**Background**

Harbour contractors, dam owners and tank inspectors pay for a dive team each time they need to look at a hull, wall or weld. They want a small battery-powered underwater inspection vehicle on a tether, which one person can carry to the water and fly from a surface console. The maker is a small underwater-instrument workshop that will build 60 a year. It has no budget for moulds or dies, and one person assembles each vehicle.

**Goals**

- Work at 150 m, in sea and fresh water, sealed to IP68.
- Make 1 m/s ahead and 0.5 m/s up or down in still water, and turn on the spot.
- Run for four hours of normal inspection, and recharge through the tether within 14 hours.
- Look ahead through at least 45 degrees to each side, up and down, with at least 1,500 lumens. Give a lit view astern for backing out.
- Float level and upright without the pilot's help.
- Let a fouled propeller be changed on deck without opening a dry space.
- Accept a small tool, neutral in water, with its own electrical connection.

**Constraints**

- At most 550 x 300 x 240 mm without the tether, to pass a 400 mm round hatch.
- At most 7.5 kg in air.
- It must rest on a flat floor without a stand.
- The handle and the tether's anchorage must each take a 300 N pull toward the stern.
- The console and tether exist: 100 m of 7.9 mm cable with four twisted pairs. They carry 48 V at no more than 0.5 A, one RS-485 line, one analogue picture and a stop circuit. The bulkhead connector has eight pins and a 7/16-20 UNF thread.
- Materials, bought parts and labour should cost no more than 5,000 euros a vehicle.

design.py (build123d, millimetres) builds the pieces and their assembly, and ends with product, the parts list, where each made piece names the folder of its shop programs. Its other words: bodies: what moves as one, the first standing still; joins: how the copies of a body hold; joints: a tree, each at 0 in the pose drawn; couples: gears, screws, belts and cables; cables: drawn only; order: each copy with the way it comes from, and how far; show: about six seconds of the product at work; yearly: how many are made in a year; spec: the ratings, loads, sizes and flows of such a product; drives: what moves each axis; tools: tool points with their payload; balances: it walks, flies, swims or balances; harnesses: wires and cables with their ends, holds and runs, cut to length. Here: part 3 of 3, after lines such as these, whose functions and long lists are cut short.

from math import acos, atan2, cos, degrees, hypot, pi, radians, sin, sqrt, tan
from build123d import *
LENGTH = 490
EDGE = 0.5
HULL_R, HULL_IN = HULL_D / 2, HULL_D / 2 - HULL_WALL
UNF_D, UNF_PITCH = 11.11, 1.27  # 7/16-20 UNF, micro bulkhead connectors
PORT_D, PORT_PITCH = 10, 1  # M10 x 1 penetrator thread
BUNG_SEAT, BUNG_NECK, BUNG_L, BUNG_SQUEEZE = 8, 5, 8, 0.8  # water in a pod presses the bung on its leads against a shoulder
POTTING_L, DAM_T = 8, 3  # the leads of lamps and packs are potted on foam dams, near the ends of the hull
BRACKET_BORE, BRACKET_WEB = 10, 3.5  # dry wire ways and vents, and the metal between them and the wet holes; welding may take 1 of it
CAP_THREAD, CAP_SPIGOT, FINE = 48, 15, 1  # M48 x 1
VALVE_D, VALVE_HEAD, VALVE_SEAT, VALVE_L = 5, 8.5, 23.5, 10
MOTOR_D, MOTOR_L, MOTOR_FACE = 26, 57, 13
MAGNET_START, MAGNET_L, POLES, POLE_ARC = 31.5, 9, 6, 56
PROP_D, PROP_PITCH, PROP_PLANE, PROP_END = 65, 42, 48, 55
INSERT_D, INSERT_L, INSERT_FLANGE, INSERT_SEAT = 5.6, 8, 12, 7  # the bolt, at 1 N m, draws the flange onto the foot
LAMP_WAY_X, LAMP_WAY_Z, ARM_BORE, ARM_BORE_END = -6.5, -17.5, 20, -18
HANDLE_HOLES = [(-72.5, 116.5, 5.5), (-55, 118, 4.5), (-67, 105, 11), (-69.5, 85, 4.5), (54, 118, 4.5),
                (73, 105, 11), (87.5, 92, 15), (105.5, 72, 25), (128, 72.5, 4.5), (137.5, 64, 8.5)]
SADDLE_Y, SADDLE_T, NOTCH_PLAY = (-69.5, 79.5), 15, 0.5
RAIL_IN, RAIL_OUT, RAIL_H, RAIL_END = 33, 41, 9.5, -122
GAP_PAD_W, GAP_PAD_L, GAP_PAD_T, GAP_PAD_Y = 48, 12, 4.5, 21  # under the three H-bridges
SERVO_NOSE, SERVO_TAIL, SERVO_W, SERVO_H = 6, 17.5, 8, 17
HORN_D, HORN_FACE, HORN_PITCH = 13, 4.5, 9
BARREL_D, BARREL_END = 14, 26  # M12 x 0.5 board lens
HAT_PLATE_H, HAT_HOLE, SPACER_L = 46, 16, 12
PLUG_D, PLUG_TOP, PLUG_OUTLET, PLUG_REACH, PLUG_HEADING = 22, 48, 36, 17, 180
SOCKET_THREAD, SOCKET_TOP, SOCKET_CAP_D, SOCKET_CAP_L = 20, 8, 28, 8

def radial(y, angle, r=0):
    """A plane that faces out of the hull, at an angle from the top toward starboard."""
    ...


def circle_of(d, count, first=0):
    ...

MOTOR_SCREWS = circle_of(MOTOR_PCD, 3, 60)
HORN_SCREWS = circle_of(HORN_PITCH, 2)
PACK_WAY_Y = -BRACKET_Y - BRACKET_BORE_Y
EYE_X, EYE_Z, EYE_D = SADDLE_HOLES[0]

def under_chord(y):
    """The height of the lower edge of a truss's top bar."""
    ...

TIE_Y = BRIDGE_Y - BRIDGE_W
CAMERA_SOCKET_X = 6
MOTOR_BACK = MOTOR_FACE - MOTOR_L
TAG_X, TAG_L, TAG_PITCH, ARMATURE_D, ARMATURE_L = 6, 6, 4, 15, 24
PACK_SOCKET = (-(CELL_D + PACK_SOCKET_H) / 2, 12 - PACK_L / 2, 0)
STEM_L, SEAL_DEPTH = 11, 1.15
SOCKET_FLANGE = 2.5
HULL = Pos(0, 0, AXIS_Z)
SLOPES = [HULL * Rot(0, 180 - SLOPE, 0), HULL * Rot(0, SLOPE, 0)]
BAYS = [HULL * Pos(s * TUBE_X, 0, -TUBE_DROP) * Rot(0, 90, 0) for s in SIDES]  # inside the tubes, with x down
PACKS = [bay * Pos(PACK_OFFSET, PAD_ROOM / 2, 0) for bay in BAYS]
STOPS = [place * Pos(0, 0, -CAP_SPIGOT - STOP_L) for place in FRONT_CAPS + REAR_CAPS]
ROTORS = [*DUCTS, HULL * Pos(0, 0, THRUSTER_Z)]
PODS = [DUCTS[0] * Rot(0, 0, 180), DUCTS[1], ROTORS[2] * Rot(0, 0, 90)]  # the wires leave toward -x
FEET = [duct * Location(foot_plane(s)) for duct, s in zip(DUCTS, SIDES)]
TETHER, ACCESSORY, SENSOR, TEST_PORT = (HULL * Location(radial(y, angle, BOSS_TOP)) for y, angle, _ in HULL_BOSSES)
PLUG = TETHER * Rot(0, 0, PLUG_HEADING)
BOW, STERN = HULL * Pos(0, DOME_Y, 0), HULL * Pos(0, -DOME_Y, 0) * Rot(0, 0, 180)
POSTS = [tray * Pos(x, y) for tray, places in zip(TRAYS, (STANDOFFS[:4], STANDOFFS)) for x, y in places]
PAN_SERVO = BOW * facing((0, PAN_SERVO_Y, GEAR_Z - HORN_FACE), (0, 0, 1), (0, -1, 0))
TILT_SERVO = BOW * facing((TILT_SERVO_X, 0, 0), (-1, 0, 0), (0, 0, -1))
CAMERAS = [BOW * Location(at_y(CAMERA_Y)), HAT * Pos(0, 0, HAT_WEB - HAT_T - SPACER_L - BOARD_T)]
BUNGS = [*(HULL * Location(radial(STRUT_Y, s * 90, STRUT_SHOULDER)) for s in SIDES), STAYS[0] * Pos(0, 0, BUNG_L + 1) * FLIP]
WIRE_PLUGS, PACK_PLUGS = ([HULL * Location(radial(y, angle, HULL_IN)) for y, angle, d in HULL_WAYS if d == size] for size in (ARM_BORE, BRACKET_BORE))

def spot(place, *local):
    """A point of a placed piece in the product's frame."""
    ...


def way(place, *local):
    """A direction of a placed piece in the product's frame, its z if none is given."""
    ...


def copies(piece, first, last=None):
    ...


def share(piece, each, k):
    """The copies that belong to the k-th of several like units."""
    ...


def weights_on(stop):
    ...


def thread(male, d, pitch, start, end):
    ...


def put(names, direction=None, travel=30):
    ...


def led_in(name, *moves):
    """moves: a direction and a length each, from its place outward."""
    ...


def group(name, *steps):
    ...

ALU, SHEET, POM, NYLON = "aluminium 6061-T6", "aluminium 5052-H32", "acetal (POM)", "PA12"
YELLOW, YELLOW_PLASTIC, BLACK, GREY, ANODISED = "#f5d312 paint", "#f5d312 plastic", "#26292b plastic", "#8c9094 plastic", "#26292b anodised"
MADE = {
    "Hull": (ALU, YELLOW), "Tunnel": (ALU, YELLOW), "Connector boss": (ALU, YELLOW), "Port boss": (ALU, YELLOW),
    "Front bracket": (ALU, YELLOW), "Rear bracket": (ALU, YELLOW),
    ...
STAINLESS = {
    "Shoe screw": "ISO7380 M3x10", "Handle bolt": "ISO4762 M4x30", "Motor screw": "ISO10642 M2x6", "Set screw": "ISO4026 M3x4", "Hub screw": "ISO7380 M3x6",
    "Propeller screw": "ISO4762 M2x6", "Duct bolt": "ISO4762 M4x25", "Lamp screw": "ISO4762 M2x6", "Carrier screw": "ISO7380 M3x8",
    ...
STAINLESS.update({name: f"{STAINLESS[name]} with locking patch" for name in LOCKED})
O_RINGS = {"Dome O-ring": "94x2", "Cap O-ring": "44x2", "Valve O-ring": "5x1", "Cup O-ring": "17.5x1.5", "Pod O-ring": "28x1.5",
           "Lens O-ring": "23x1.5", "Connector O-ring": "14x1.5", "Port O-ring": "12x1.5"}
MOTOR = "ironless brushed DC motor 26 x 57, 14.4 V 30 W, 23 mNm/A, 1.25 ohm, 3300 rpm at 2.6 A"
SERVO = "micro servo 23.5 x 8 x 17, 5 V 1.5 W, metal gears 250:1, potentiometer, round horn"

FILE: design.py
CAMERA = "colour board camera 32 x 32 with M12 lens, 700 TV lines, 9 to 18 V 1 W"
SOCKET = "underwater bulkhead socket, 4 contacts, 7/16-20, hard-anodised aluminium body, with blanking cap"
UNF_STEM, PORT_STEM = thread(True, UNF_D, UNF_PITCH, 0, -STEM_L), thread(True, PORT_D, PORT_PITCH, 0, -STEM_L)
UNITS = {
    "Motor": {"bought": MOTOR, "finish": "steel", "grams": 128, "threads": [thread(False, 2, 0.4, (x, y, MOTOR_FACE), (x, y, MOTOR_FACE - 4.5)) for x, y in MOTOR_SCREWS]},
    "Motor shaft": {"bought": MOTOR, "finish": "steel", "grams": 28},
    "Inner magnet": {"bought": "NdFeB N42 arc magnet, radii 4.55 and 7.2, 9 long, nickel plated", "finish": "nickel", "material": "neodymium", "grams": 1},
    "Outer magnet": {"bought": "NdFeB N42 arc magnet, radii 9.4 and 11.15, 9 long, epoxy coated", "finish": "black paint", "material": "neodymium", "grams": 1.2},
    "Bearing inner ring": {"bought": "BEARING 683"}, "Bearing outer ring": {"bought": "BEARING 683"},
    "Shroud insert": {"bought": "knurled tee nut M4 x 9, flange 12", "finish": "stainless steel", "material": "stainless steel 316", "grams": 1.6, "threads": [thread(False, 4, 0.7, -INSERT_L, 1)]},
    "Battery pack": {"bought": "NiMH battery pack 7.2 V 9 Ah, six D cells, with 12 A fuse, thermal cut-out, thermistor, pull strap and JST VH socket", "finish": "#2a62b0 plastic", "grams": 960},
    "Servo": {"bought": SERVO, "finish": "#4a3f8f paint", "grams": 7.5},
    "Servo horn": {"bought": SERVO, "finish": "aluminium", "grams": 1.5, "threads": [thread(False, 2, 0.4, (x, y, HORN_FACE), (x, y, 1)) for x, y in HORN_SCREWS]},
    "Camera": {"bought": CAMERA, "finish": "#3fae49 plastic", "grams": 7}, "Camera lens": {"bought": CAMERA, "finish": "#55585c plastic", "grams": 8},
    "Pivot bush": {"bought": "flanged polymer plain bush 3 x 4.5 x 4.5", "finish": BLACK, "material": POM, "grams": 0.1},
    "Camera spacer": {"bought": "hexagon spacer M2 x 12, tapped through", "finish": "brass", "material": "brass", "grams": 0.8, "threads": [thread(False, 2, 0.4, 0, SPACER_L)]},
    "Tether connector": {"bought": "underwater bulkhead connector, 8 pins, 7/16-20, 300 V 5 A, hard-anodised aluminium body", "finish": "#45494d paint", "material": "aluminium", "grams": 28, "threads": [UNF_STEM]},
    "Tether plug": {"bought": "moulded right-angle underwater plug, 8 contacts, with locking sleeve", "finish": "#26292b rubber", "material": "rubber CR", "grams": 22},
    "Accessory socket": {"bought": SOCKET, "finish": "#45494d paint", "material": "aluminium", "grams": 11, "threads": [UNF_STEM, thread(True, SOCKET_THREAD, FINE, SOCKET_TOP, SOCKET_FLANGE)]},
    "Socket cap": {"bought": SOCKET, "finish": "#45494d plastic", "material": POM, "grams": 4, "threads": [thread(False, SOCKET_THREAD, FINE, 0, SOCKET_TOP - SOCKET_FLANGE + EDGE)]},
    "Depth sensor": {"bought": "depth and temperature sensor 30 bar, I2C, 3.3 V, M10 x 1", "finish": "#45494d paint", "material": "aluminium", "grams": 8, "threads": [PORT_STEM]},
    "Test plug": {"bought": "vacuum test plug M10 x 1", "finish": "#45494d paint", "material": "aluminium", "grams": 6, "threads": [PORT_STEM]},
    "Relief valve": {"bought": "miniature relief valve M5, opens outward at 0.5 bar", "finish": "#8a3a34 paint", "material": "stainless steel 316", "grams": 2, "threads": [thread(True, VALVE_D, 0.8, 0, -VALVE_L)]},
    "Wire potting": {"bought": f"epoxy potting resin, {ARM_BORE} mm passage", "finish": "black plastic", "material": "epoxy resin", "grams": 2.9},
    "Pack potting": {"bought": f"epoxy potting resin, {BRACKET_BORE} mm passage", "finish": "black plastic", "material": "epoxy resin", "grams": 0.6},
    "Magnet potting": {"bought": "epoxy potting resin, for a hub", "finish": "black plastic", "material": "epoxy resin", "grams": 0.8},
    "Lead bung": {"bought": "rubber sealing bung 8.8 x 8 for two wires", "finish": "black rubber", "material": "rubber NBR", "grams": 0.5},
    "Tunnel seam": {"bought": "TIG filler rod ER5356, laid as a 3 mm fillet", "finish": YELLOW, "material": "aluminium"},
    "Anode": {"bought": "sacrificial button anode 25 x 8, aluminium-indium alloy", "finish": "aluminium", "material": "aluminium", "grams": 10},
    "Gap pad": {"bought": f"insulating silicone gap pad {GAP_PAD_W} x {GAP_PAD_L} x {GAP_PAD_T}, 6 W/m K, 25 Shore 00, self-adhesive", "finish": "#8c9094 rubber", "material": "silicone", "grams": 8},
    "Desiccant": {"bought": "self-adhesive silica gel sachet 5 g", "finish": "white plastic", "material": "silica gel", "grams": 5},
}

THRUSTERS = {1: "port propeller", 2: "starboard propeller", 3: "vertical propeller"}
PROPELLERS = {1: "Left propeller-1", 2: "Right propeller-1", 3: "Right propeller-2"}
SHROUDS = {1: "Port shroud-1", 2: "Starboard shroud-1"}
FORE, AFT, ABOVE, BELOW, PORT, STARBOARD = (0, 1, 0), (0, -1, 0), (0, 0, 1), (0, 0, -1), (-1, 0, 0), (1, 0, 0)
OUTBOARD = {1: PORT, 2: STARBOARD}
TRAY_NAMES = {1: "Tray-1", 2: "Rear tray-1"}
ON_TRAY = {1: (1, 4), 2: (5, len(POSTS))}  # the first and last standoff

# The pods are finished before welding. The frame is TIG welded in a jig, tight all round; then its sockets, bosses, anode pad and shroud seats are machined,
# and it is anodised and coated. The face and thread of the anode pad stay bare.
# The stays are welded to the tunnel from its outside, dressed flush and leak-tested before the tunnel goes into the hull.
# O-rings and the threads of caps, rings and ports go in with silicone grease, wetted stainless screws with insulating paste, except the anode's.
# An O-ring that must pass a thread is put on over a fitting sleeve.
# Glue is epoxy; on pins and bearing rings it is retaining compound, and on foam contact adhesive.
BRACKETS = ("Front bracket", "Rear bracket")
ON_HULL = ["Tunnel-1", "Tool lug-1", "Anode pad-1", *(name for piece in (*BRACKETS, "Connector boss", "Port boss", "Strut", "Lamp arm", "Saddle") for name in copies(piece, 1, 2))]
JOINS = [[name, "Hull-1", "weld"] for name in ON_HULL] + [[name, host, "weld"] for name in copies("Tunnel seam", 1, 2) for host in ("Hull-1", "Tunnel-1")]
for k in (1, 2):
    JOINS += [[f"Side pod-{k}", f"Strut-{k}", "weld"], *([f"Battery tube-{k}", f"{piece}-{k}", "weld"] for piece in BRACKETS),
              [f"Dome seat-{k}", "Hull-1", "glue"], [f"Duct-{k}", SHROUDS[k], "glue"],
              [f"Shroud insert-{k}", SHROUDS[k], "press"],  # its knurl isn't drawn
              [f"Lead bung-{k}", f"Strut-{k}", "press"], [f"Lamp dam-{k}", f"Lamp arm-{k}", "press"], [f"Pack dam-{k}", f"Rear bracket-{k}", "press"],
              [f"Wire potting-{k}", "Hull-1", "glue"], [f"Pack pad-{k}", f"Battery pack-{k}", "glue"],
              *([name, f"Battery pack-{k}", "glue"] for name in share("Pack collar", 3, k)),
              *([name, f"Battery tube-{k}", "press"] for name in share("Pack collar", 3, k)), [f"Pack potting-{k}", "Hull-1", "glue"],
              *([name, TRAY_NAMES[k], "press"] for name in copies("Standoff", *ON_TRAY[k])),  # self-clinching, drawn without their heads
              [f"Pivot bush-{k}", "Gimbal base-1", "press"], [f"Pivot pin-{k}", "Pan frame-1", "glue"],
              [f"Camera lens-{k}", f"Camera-{k}", "glue"]]  # sold screwed together
for k in THRUSTERS:
    JOINS += [*([name, f"Magnet rotor-{k}", "glue"] for name in share("Inner magnet", POLES, k)), *([name, f"Magnet ring-{k}", "glue"] for name in share("Outer magnet", POLES, k)),
              *([f"{piece}-{k}", f"Magnet hub-{k}", "glue"] for piece in ("Magnet ring", "Magnet potting")),
              *([name, f"Magnet hub-{k}", "press"] for name in (f"Neck bush-{k}", *share("Hub bush", 2, k))),
              [f"Key pin-{2 * k - 1}", f"Motor plate-{k}", "glue"], [f"Key pin-{2 * k}", f"Cup-{k}", "glue"],
              [f"Bearing inner ring-{k}", f"Magnet rotor-{k}", "press"], [f"Bearing outer ring-{k}", f"Cup-{k}", "glue"]]
JOINS += [*([name, host, "weld"] for name in copies("Stay", 1, 2) for host in ("Tunnel-1", "Vertical pod-1")), ["Lead bung-3", "Stay-1", "press"],
          ["Pivot bush-3", "Pan frame-1", "press"], ["Pivot pin-3", "Cradle-1", "glue"], ["Lens hood-1", "Camera lens-2", "glue"], ["Desiccant-1", "Tray-1", "glue"],
          ["Gap pad-1", "Rear tray-1", "glue"],
          ["Tether plug-1", "Tether connector-1", "press"]]


def frame_steps():
    spider = group("spider", put("Vertical pod-1"), put(copies("Stay", 1, 2), AFT))
    steps = [put("Hull-1"), group("tunnel", put("Tunnel-1"), spider, led_in("@spider", (FORE, 6), (BELOW, 100))), put("@tunnel", BELOW, 130),
             put("Tunnel seam-1", ABOVE), put("Tunnel seam-2", BELOW, 60), put("Tool lug-1", BELOW), put("Anode pad-1", BELOW)]
    steps += [put(name, way(place)) for name, place in zip(copies("Connector boss", 1, 2) + copies("Port boss", 1, 2), (TETHER, ACCESSORY, SENSOR, TEST_PORT))]
    steps.append(put(copies("Saddle", 1, 2), ABOVE, 40))
    for k, slope in zip((1, 2), SLOPES):
        steps += [group(f"skid {k}", put(f"Battery tube-{k}"), put([f"{piece}-{k}" for piece in BRACKETS], way(slope, -1, 0, 0))),
                  put(f"@skid {k}", way(slope, 1, 0, 0), 40)]
    for k in (1, 2):
        steps += [group(f"pod {k}", put(f"Side pod-{k}"), put(f"Strut-{k}", OUTBOARD[3 - k])), put(f"@pod {k}", OUTBOARD[k], 70), put(f"Lamp arm-{k}", OUTBOARD[k], 70)]
    return steps + [put("Dome seat-1", FORE, 60), put("Dome seat-2", AFT, 60)]


def duct_steps(k):
    out, back = way(FEET[k - 1]), way(FEET[k - 1], 0, 0, -1)
    return [group(f"duct {k}", put(SHROUDS[k]), led_in(f"Shroud insert-{k}", (out, 30), (AFT, 40)), put(f"Duct-{k}", AFT, 40)),
            led_in(f"@duct {k}", (out, 12), (AFT, 10), (out, 80)), put(f"Duct clamp-{k}", back, 25), put(f"Duct bolt-{k}", back, 25)]


def thruster_steps(k):
    out, back = way(ROTORS[k - 1]), way(ROTORS[k - 1], 0, 0, -1)
    return [group(f"rotor {k}", put(f"Magnet rotor-{k}"), put(share("Inner magnet", POLES, k), out), put([f"Bearing inner ring-{k}", f"Bearing outer ring-{k}"], out)),
            group(f"drive {k}", put([f"Motor-{k}", f"Motor shaft-{k}"]), put(f"Motor plate-{k}", out), put(share("Motor screw", 3, k), out), put(f"Key pin-{2 * k - 1}", out),
                  put(f"@rotor {k}", out), put(f"Set screw-{k}", STARBOARD, 15)),
            put(f"Pod O-ring-{k}", out, 80), led_in(f"Lead bung-{k}", (way(BUNGS[k - 1]), 20), (out, 90)), put(f"@drive {k}", out, 130),
            group(f"cup {k}", put(f"Cup-{k}"), put(f"Key pin-{2 * k}", way(PODS[k - 1], 1, 0, 0)), put(f"Cup O-ring-{k}", out, 40)), put(f"@cup {k}", out, 80), put(f"Tail-{k}", out, 80),
            group(f"propeller {k}", put(f"Magnet hub-{k}"), group(f"magnets {k}", put(f"Magnet ring-{k}"), put(share("Outer magnet", POLES, k), back)), put(f"@magnets {k}", back),
                  {"put": [f"Magnet potting-{k}"], "in_place": "poured"}, put(f"Hub bush-{2 * k - 1}", back), put(f"Hub bush-{2 * k}", out), put(f"Neck bush-{k}", back),
                  put(PROPELLERS[k], out, 40), put(share("Propeller screw", 2, k), out)),
            put(f"@propeller {k}", out, 60), put(f"Hub washer-{k}", out), put(f"Hub screw-{k}", out)]


def lamp_steps(k):
    return [group(f"wired lamp {k}", put(f"Lamp board-{k}")),
            *(put(names, FORE, 35) for names in (f"@wired lamp {k}", share("Lamp screw", 2, k), f"Lens O-ring-{k}", f"Lamp lens-{k}", f"Bezel-{k}"))]

def stop_steps(n):
    out, back = way(STOPS[n - 1]), way(STOPS[n - 1], 0, 0, -1)
    return [group(f"stop {n}", put(f"Pack stop-{n}"), put(f"Trim screw-{n}", back, 60), *(put(name, out, 45) for name in (*weights_on(n), f"Trim nut-{n}"))), put(f"@stop {n}", out, 60)]


def battery_steps(k):
    return [group(f"pack {k}", put(f"Battery pack-{k}"), *(put(name, FORE, 320) for name in share("Pack collar", 3, k)), put(f"Pack pad-{k}", AFT, 50)), put(f"@pack {k}", AFT, 420),
            *stop_steps(k), *stop_steps(k + 2),
            group(f"front cap {k}", put(f"Front cap-{k}"), put(f"Cap O-ring-{k}", AFT), put(f"Valve O-ring-{k}", FORE), put(f"Relief valve-{k}", FORE)), put(f"@front cap {k}", FORE),
            group(f"rear cap {k}", put(f"Rear cap-{k}"), put(f"Cap O-ring-{k + 2}", FORE)), put(f"@rear cap {k}", AFT)]


def tray_steps(k, *layers):
    return [group(f"tray {k}", put(TRAY_NAMES[k]), put(copies("Standoff", *ON_TRAY[k]), BELOW), *(put(names, ABOVE) for names in layers), put(copies("Board screw", *ON_TRAY[k]), ABOVE)),
            put(f"@tray {k}", BELOW, 60), put(share("Tray screw", 4, k), BELOW)]


ORDER = [
    *frame_steps(), *duct_steps(1), *duct_steps(2), *(step for k in THRUSTERS for step in thruster_steps(k)),
    *lamp_steps(1), *lamp_steps(2),
    *(led_in(f"{piece}-{k}", (way(place, 0, 0, -1), 45), (end, 70)) for piece, places, end in (("Lamp dam", WIRE_PLUGS, FORE), ("Pack dam", PACK_PLUGS, AFT))
      for k, place in enumerate(places, 1)),
    {"put": copies("Wire potting", 1, 2) + copies("Pack potting", 1, 2), "in_place": "poured"},
    *battery_steps(1), *battery_steps(2),
    *(put(name, way(place)) for place, names in ((TETHER, ("Connector O-ring-1", "Tether connector-1")), (ACCESSORY, ("Connector O-ring-2", "Accessory socket-1", "Socket cap-1")),
                                                 (SENSOR, ("Port O-ring-1", "Depth sensor-1")), (TEST_PORT, ("Port O-ring-2", "Test plug-1"))) for name in names),
    group("front chassis", put("Gimbal base-1"), put("Pivot bush-1", BELOW, 10), put("Pivot bush-2", ABOVE, 10), *tray_steps(1, "Control board-1"), put("Desiccant-1", BELOW),
          put(["Servo-1", "Servo horn-1"], ABOVE), put(copies("Servo screw", 1, 2), ABOVE),
          group("gimbal", put("Pan frame-1"), put("Pivot bush-3", PORT, 10),
                group("cradle", put("Cradle-1"), put(["Servo-2", "Servo horn-2"], PORT), put(copies("Servo screw", 3, 4), PORT),
                      put(["Camera-1", "Camera lens-1"], FORE), put(copies("Camera screw", 1, 4), FORE)),
                put("@cradle", FORE), put("Pivot pin-3", STARBOARD), put(copies("Horn screw", 1, 2), PORT)),
          put("@gimbal", FORE, 40), put("Pivot pin-1", ABOVE), put("Pivot pin-2", BELOW), put("Pan gear-1", ABOVE), put(copies("Gear screw", 1, 2), ABOVE)),
    put("@front chassis", FORE, 210), put(copies("Carrier screw", 1, 4), FORE),
    group("rear chassis", put("Rear carrier-1"), *tray_steps(2, "Gap pad-1", ["Power board-1", "Tether board-1"])),
    put("@rear chassis", AFT, 210), put(copies("Carrier screw", 5, 8), AFT),
    group("rear camera", put("Camera bracket-1"), put("Rear lamp board-1", AFT), put(copies("Camera spacer", 1, 4), FORE, 40), put(copies("Rear lamp screw", 1, 4), AFT),
          put(["Camera-2", "Camera lens-2"], FORE, 50), put(copies("Spacer screw", 1, 4), FORE), put("Lens hood-1", AFT)),
    put("@rear camera", AFT), put(copies("Bracket screw", 1, 2), AFT),
    *(put(f"{piece}-{k}", end, 70) for k, end in ((1, FORE), (2, AFT)) for piece in ("Dome O-ring", "Dome", "Dome ring")),
    put("Handle-1", ABOVE), put(copies("Handle bolt", 1, 2), STARBOARD, 40), put("Tool shoe-1", BELOW), put(copies("Shoe screw", 1, 2), STARBOARD, 20),
    put("Anode-1", BELOW), put("Anode screw-1", BELOW), put("Tether plug-1", ABOVE, 40),
]

# ==== Wiring
# Rail    Source                                              Volts  Amps
# VBUS    two packs in series, 12 A fuse, main switch Q1      14.4   10 at full thrust with all lamps
# VAUX    VBUS, 3 A fuse, through the link                    14.4   2
# VLAMP   a constant-current driver for each lamp             6      1 a lamp
# VCAM    a regulator on each main board                      10     0.1
# +5V     U2 on each main board: servos and logic             5      0.7
# +3V3    U3 on the control board: logic and sensors          3.3    0.1
# +48V    the console, through the tether                     48     0.5
# VCHARGE +48V, U1 on the tether board: charges the packs     19.4   0.9, limited
#
# Unit                  Driver or input                                  Harness
# thruster motors       H-bridges U4 to U6, power board J4 to J6         Port, Starboard and Vertical motor
# front lamps           drivers U21 and U22, control board J5 and J6     Port and Starboard lamp
# rear lamp             driver U21, power board J8                       Rear lamp
# pan and tilt servos   pulses from U1, control board J4 and J3          Pan servo, Tilt servo
# cameras               control board J2 and power board J9; relay K2    Front camera, Link, Rear camera
#                       puts one of them through balun L2 on the tether
# depth sensor          I2C of U1, control board J7                      Depth sensor
# pack thermistors      U1, power board J2 and J3                        Port and Starboard pack
# stop, on the console  takes 48 V off the RUN pair and shorts it:       Tether, Bulkhead, Jumper
#                       relay K1 drops, and Q1 cuts all drives
#
# The leads are long enough to draw a chassis out until its plugs are in reach, and to plug a pack in outside its tube.
# PTFE wires are etched where they are potted.
POWER, CONTROL, INLET = "Power board-1", "Control board-1", "Tether board-1"
SIDE_NAMES = {1: "Port", 2: "Starboard", 3: "Vertical"}


def header(board, ref, **more):
    return {"board": board, "ref": ref, **more}


def terminal(copy, by, place, at, out, row, **more):
    return {"on": copy, "by": by, "at": spot(place, *at), "out": way(place, *out), "row": way(place, *row), **more}


def potted(copy, place):
    return {"by": copy, "at": spot(place, 0, 0, POTTING_L / 2), "along": way(place), "after": copy}


def taped(y, angle, d):
    """A bundle of this diameter, taped along the inside of the hull."""
    return {"by": "tape", "on": "Hull-1", "at": spot(HULL * Location(radial(y, angle, HULL_IN - d / 2))), "along": FORE}


def tied(side):
    """A tie round the top bar of a truss."""
    return {"tie": "Gimbal base-1", "at": spot(BOW, side * (RAIL_IN - 1), TIE_Y, under_chord(TIE_Y) + 1), "along": FORE}


def inside(x, y, z):
    return spot(HULL, x, y, z)


def leads(name, after, unit, plug, run, wires, holds=None, cover=None):
    """A harness from pin to like pin, sleeved in the metal passages outside a seal. wires: net, size and colour, amps."""
    via, runs = ["unit", *run, "plug"], []
    if "seal" in via:
        seal = via.index("seal")
        via, runs = via[seal:], [{"via": via[:seal + 1], "cover": "sleeve"}]
    return {"name": name, "after": after, "ends": {"unit": unit, "plug": plug}, "holds": holds or {}, "runs": [*runs, {"via": via, "cover": cover} if cover else via],
            "wires": [[net, f"unit.{pin}", f"plug.{pin}", size, amps] for pin, (net, size, amps) in enumerate(wires, 1)]}


def of_size(size, *wires):
    return [(net, f"{size} {colour}", amps) for net, colour, amps in wires]


def motor_leads(k, tape, slack, run):
    """A loop in the pod's nose lets the motor come out as far as its tags."""
    run = [slack, *(spot(PODS[k - 1], *point) for point in ((-6, 7, -56), (0, 5, -70), (6, -6, -68), (4, -7, -55))), "seal", *run]
    tags = terminal(f"Motor-{k}", "solder", PODS[k - 1], (TAG_X, 0, MOTOR_BACK - TAG_L + 1), PORT, FORE, pitch=TAG_PITCH, after=f"Motor-{k}")
    return leads(f"{SIDE_NAMES[k]} motor", f"@drive {k}", tags, header(POWER, f"J{k + 3}", fitted_in_place=True, keyed="coloured sleeves"), run,
                 of_size("AWG22 PTFE", (f"M{k}B", "black", 2.6), (f"M{k}A", "red", 2.6)),
                 {"seal": {"by": f"Lead bung-{k}", "at": spot(BUNGS[k - 1], 0, 0, BUNG_L / 2), "along": way(BUNGS[k - 1])}, "tape": tape}, "twisted")


def side_harnesses(k, s):
    plus, minus = ("PACK", "MID", "GND")[k - 1:k + 1]
    return [
        motor_leads(k, taped(-70, s * 55, 2.4), 95, [112, inside(s * 46, -5, 5), "tape", 160]),
        leads(f"{SIDE_NAMES[k]} pack", "Bezel-2", terminal(f"Battery pack-{k}", "JST VH 4", PACKS[k - 1], PACK_SOCKET, FORE, ABOVE),
              header(POWER, f"J{k + 1}", fitted_in_place=True, keyed="either socket serves"),
              [150, *(spot(BAYS[k - 1], *point) for point in ((-16, -125, 6 * s), (-17, -103, -3 * s), (-11, -125, -14 * s))), "seal", 115,
               inside(s * 46, PACK_WAY_Y, -10), inside(s * 44, PACK_WAY_Y, 12), inside(s * 30, PACK_WAY_Y, 30)],
              of_size("AWG16 PTFE", (plus, "red", 10), (minus, "black", 10)) + of_size("AWG22 PTFE", (f"NTC{k}", "yellow", 0.01), ("GND", "white", 0.01)),
              {"seal": potted(f"Pack potting-{k}", PACK_PLUGS[k - 1])}),
        leads(f"{SIDE_NAMES[k]} lamp", f"Lamp board-{k}", header(f"Lamp board-{k}", "J1", out=AFT), header(CONTROL, f"J{k + 4}", fitted_in_place=True, keyed="either socket serves"),
              [40, "seal", 100, inside(s * 45, 125, 5), inside(s * 38, 100, 16)], of_size("AWG24 PTFE", (f"VLAMP>VLAMP{k}", "red", 1), (f"LAMP>LAMP{k}", "black", 1)),
              {"seal": potted(f"Wire potting-{k}", WIRE_PLUGS[k - 1])}),
    ]


def camera_leads(name, k, after, plug, run, holds=None):
    socket = terminal(f"Camera-{k}", "PicoBlade 3", CAMERAS[k - 1], (CAMERA_SOCKET_X, 0, -4), BELOW, STARBOARD)
    return leads(name, after, socket, plug, run, of_size("AWG28 silicone", ("VCAM", "red", 0.1), ("GND", "black", 0.1), (f"VIDEO{k}", "yellow", 0.02)), holds, "twisted")


def servo_wires(signal):
    return of_size("AWG28 silicone", (signal, "orange", 0.01), ("+5V", "red", 0.3), ("GND", "brown", 0.3))


def stem(copy, place, count):
    """The leads of a bulkhead fitting."""
    return terminal(copy, "lead", place, (0, 0, -STEM_L), BELOW, STARBOARD, pins={str(k): spot(place, *at, -STEM_L) for k, at in enumerate(circle_of(0.5 * count, count), 1)})


BUS = [("BUS_A", "green", 0.05), ("BUS_B", "white", 0.05)]
VIDEO = [("VIDEO_A", "yellow", 0.02), ("VIDEO_B", "orange", 0.02)]
TETHER_CORES = [("+48V", "red", 0.5), ("GND", "black", 0.5), ("RUN_A", "brown", 0.01), ("RUN_B", "blue", 0.01), *BUS, *VIDEO]  # four twisted pairs
TETHER_D, TETHER_END = 7.9, (-168, -330, 14)
BIGHT_L, BIGHT_WAY = 240, [(-46, -126, 87), (-70, -119, 71), (-87, -101, 55), (-91, -73, 45), (-77, -48, 46), (-50, -44, 56), (-33, -64, 68)]
GRIP_L, GRIP = 80, {"throat": (-36, -93, 68), "tail": (-71, -164, 58)}  # a braided aramid cable grip and its two ends
HARNESSES = [
    *side_harnesses(1, -1), *side_harnesses(2, 1),
    motor_leads(3, taped(-70, -100, 2.4), 95, [100, inside(-12, -50, -38), inside(-40, -54, -24), "tape", 165]),
    camera_leads("Front camera", 1, "Pan gear-1", header(CONTROL, "J2"), [80, "tie", 45], {"tie": tied(1)}),
    camera_leads("Rear camera", 2, "Power board-1", header(POWER, "J9"), [110, inside(-22, -146, 30), inside(-14, -168, 22)]),
    leads("Tilt servo", "Pan gear-1", terminal("Servo-2", "lead", TILT_SERVO, (0, SERVO_W / 2, 2 - SERVO_H), FORE, STARBOARD, pitch=1),
          header(CONTROL, "J3", keyed="coloured sleeves"), [70, "tie", 45], servo_wires("TILT"), {"tie": tied(-1)}),
    leads("Pan servo", "Servo-1", terminal("Servo-1", "lead", PAN_SERVO, (SERVO_TAIL, 0, 2 - SERVO_H), STARBOARD, FORE, pitch=1),
          header(CONTROL, "J4", keyed="coloured sleeves"), [35], servo_wires("PAN")),
    leads("Rear lamp", "@rear camera", header("Rear lamp board-1", "J1", out=FORE), header(POWER, "J8"), [70], of_size("AWG24 PTFE", ("VLAMP>VLAMP1", "red", 1), ("LAMP>LAMP1", "black", 1))),
    leads("Depth sensor", "Depth sensor-1", stem("Depth sensor-1", SENSOR, 4), header(CONTROL, "J7", fitted_in_place=True), [120, inside(0, 98, 36), inside(5, 75, 34)],
          of_size("AWG26 PTFE", ("+3V3", "red", 0.01), ("GND", "black", 0.01), ("SDA", "white", 0.01), ("SCL", "green", 0.01)), cover="twisted"),
    leads("Accessory", "Accessory socket-1", stem("Accessory socket-1", ACCESSORY, 4), header(CONTROL, "J8", fitted_in_place=True),
          [180, inside(15, 50, 30), inside(24, 80, 32), inside(0, 100, 30)],
          of_size("AWG24 PTFE", ("VTOOL", "red", 1), ("GND", "black", 1), *BUS), cover="twisted"),
    leads("Bulkhead", "Tether connector-1", stem("Tether connector-1", TETHER, 8), header(INLET, "J1", fitted_in_place=True), [120],
          of_size("AWG24 PTFE", *TETHER_CORES), cover="twisted"),
    leads("Jumper", "Tether board-1", header(INLET, "J2"), header(POWER, "J1"), [135],
          of_size("AWG26 PTFE", ("VCHARGE", "red", 0.9), ("GND", "black", 0.9), ("ENABLE", "brown", 0.01), ("GND", "blue", 0.5), *BUS, *VIDEO), cover="twisted"),
    leads("Link", "Test plug-1", header(CONTROL, "J1"), header(POWER, "J7"), [190, inside(0, 62, 24), inside(-14, 88, 24), inside(20, 104, 22), "fore", 142, "aft", 130],
          of_size("AWG22 PTFE", ("VAUX", "red", 2), ("GND", "black", 2)) + of_size("AWG26 PTFE", *BUS, ("VIDEO1", "yellow", 0.02), ("RETURN1", "orange", 0.02)),
          {"fore": taped(40, 70, 3), "aft": taped(-100, 70, 3)}, "twisted"),
    {"name": "Tether", "after": "Tether plug-1",
     "ends": {"plug": terminal("Tether connector-1", "push-pull 8", PLUG, (PLUG_REACH, 0, PLUG_OUTLET), STARBOARD, FORE, drawn="Tether plug-1"),
              "console": {"by": "open", "at": inside(*TETHER_END), "out": (0.52, 0.81, 0.27)}},
     "holds": {name: {"at": inside(*at), "along": [b - a for a, b in zip(*GRIP.values())]} for name, at in GRIP.items()},
     "runs": [["plug", BIGHT_L, *(inside(*point) for point in BIGHT_WAY), "throat"], {"via": ["throat", GRIP_L, "tail"], "cover": "yellow braid"},
              ["tail", 198, "console"]],
     "cables": [{"kind": "8x0.25 yellow PUR cable, twisted pairs, aramid core", "d": TETHER_D, "from": "plug", "to": "console",
                 "cores": [[net, str(pin), str(pin), colour, amps] for pin, (net, colour, amps) in enumerate(TETHER_CORES, 1)]}]},
]
# The tether pulls on the after saddle, low down, through the eye of its grip, a lanyard that is spliced through the saddle's hole.
# It reaches 35 mm from the middle of that hole, which is short of the tunnel's mouth. Between grip and plug lies a loop, which
# stays slack and bends to no less than three diameters whichever way the tether leads
TOW_X, TOW_Y, TOW_Z = -EYE_X, SADDLE_Y[0], EYE_Z
LANYARD_WAY = [(-32, -95, 66), (TOW_X - 3, TOW_Y - 10, TOW_Z), (TOW_X, TOW_Y, TOW_Z), (TOW_X - 3, TOW_Y + 9.5, TOW_Z + 1),
               (TOW_X - 11, TOW_Y + 6, TOW_Z + 4), (TOW_X - 14, TOW_Y - 8, TOW_Z + 4), (-32, -95, 70)]
LANYARD = {"d": 2.5, "finish": "#f5d312 fabric", "through": [["vehicle", inside(*point), [b - a for a, b in zip(before, after)]]
                                                         for before, point, after in zip([LANYARD_WAY[0], *LANYARD_WAY], LANYARD_WAY, [*LANYARD_WAY[1:], LANYARD_WAY[-1]])]}

product = {
    "name": "Observer mini ROV",
    "yearly": 60,
    "pieces": {
        **{name: {"folder": name.lower().replace(" ", "_"), "material": material, "finish": finish, **({"threads": threads} if threads else {})}
           for name, (material, finish, *threads) in MADE.items()},
        **{name: {"bought": size, "material": "stainless steel 316", "finish": "stainless steel"} for name, size in STAINLESS.items()},
        **{name: {"bought": f"ORING {size}", "material": "rubber NBR"} for name, size in O_RINGS.items()},
        **UNITS,
    },
    "bodies": {
        "vehicle": ["Hull-1"],
        # Only the magnets tie a propeller to its rotor, through the cup's wall; they slip at about 0.3 N m and count as one body
        **{name: [f"Motor shaft-{k}", f"Magnet rotor-{k}", f"Set screw-{k}", f"Bearing inner ring-{k}", *share("Inner magnet", POLES, k), *share("Outer magnet", POLES, k),
                  *(f"{piece}-{k}" for piece in ("Magnet hub", "Magnet ring", "Magnet potting", "Neck bush")),
                  *share("Hub bush", 2, k), PROPELLERS[k], *share("Propeller screw", 2, k)] for k, name in THRUSTERS.items()},
        "pan gear": ["Pan gear-1", "Servo horn-1", *copies("Gear screw", 1, 2)],
        "pan frame": ["Pan frame-1", "Servo horn-2", "Pivot bush-3", *copies("Horn screw", 1, 2), *copies("Pivot pin", 1, 2)],
        "camera": ["Cradle-1", "Servo-2", "Camera-1", "Camera lens-1", "Pivot pin-3", *copies("Servo screw", 3, 4), *copies("Camera screw", 1, 4)],
    },
    "joins": JOINS,
    "joints": [
        *({"name": name, "type": "hinge", "on": "vehicle", "moves": name, "at": spot(ROTORS[k - 1], 0, 0, PROP_PLANE), "axis": way(ROTORS[k - 1])} for k, name in THRUSTERS.items()),
        {"name": "pan", "type": "hinge", "on": "vehicle", "moves": "pan frame", "at": spot(BOW), "axis": ABOVE, "range": [-50, 50]},
        {"name": "pan gear", "type": "hinge", "on": "vehicle", "moves": "pan gear", "at": spot(PAN_SERVO), "axis": ABOVE},
        {"name": "tilt", "type": "hinge", "on": "pan frame", "moves": "camera", "at": spot(BOW), "axis": STARBOARD, "range": [-50, 50]},
    ],
    "couples": [{"follows": "pan gear", "drive": "pan", "ratio": -1, "between": ["Pan gear-1", "Pan frame-1"]}],
    "drives": [
        # 0.023 N m an amp: 2.6 A at full speed, 2.9 A at the driver's limit. A thruster gives about 12 N; 1 m/s ahead takes 12 N in all.
        # The winding then loses 10 W, and with 4 K/W to the water runs 40 K above it.
        *({"joint": name, "by": [f"Motor-{k}", f"Motor shaft-{k}"], "rated": 0.06, "peak": 0.067, "speed": 19800} for k, name in THRUSTERS.items()),
        {"joint": "pan", "by": ["Servo-1", "Servo horn-1"], "rated": 0.15, "peak": 0.2, "speed": 60},
        {"joint": "tilt", "by": ["Servo horn-2", "Servo-2"], "rated": 0.15, "peak": 0.2, "speed": 60},
    ],
    "tools": [{"on": "Camera lens-1", "at": spot(CAMERAS[0], 0, 0, BARREL_END), "payload_kg": 0}],  # the camera carries nothing
    "balances": True,  # it swims
    "order": ORDER,
    "harnesses": HARNESSES,
    "cables": [LANYARD],
    "show": [
        {"move": {"vertical propeller": 1080, "tilt": -40}, "seconds": 1.2},
        {"light": True, "seconds": 0.4},
        {"move": {"port propeller": 1440, "starboard propeller": -1440, "tilt": 0}, "seconds": 1.4},
        {"move": {"port propeller": 720, "starboard propeller": -2160, "pan": 50}, "seconds": 1},
        {"move": {"vertical propeller": 360, "pan": -50, "tilt": 45}, "seconds": 1.4},
        {"move": {"port propeller": 1440, "starboard propeller": -2880, "vertical propeller": 0, "pan": 0, "tilt": 0}, "seconds": 1},
    ],
    # The 15 bar of 150 m press from outside, not from inside
    "spec": {"size": [270, LENGTH, 210], "grams": 6400, "volts": 14.4, "watts": 32, "ip": 68, "run_hours": 4,
             "loads": [{"on": "Handle-1", "newtons": 300, "way": AFT, "at": inside(0, *HANDLE_HOLES[2][:2])},
                       {"on": "Saddle-1", "newtons": 300, "way": AFT, "at": inside(TOW_X, TOW_Y, TOW_Z)},
                       *({"in": name, "bar": 15} for name in ("Hull-1", "Battery tube-1", "Dome-1", "Cup-1"))]},
}
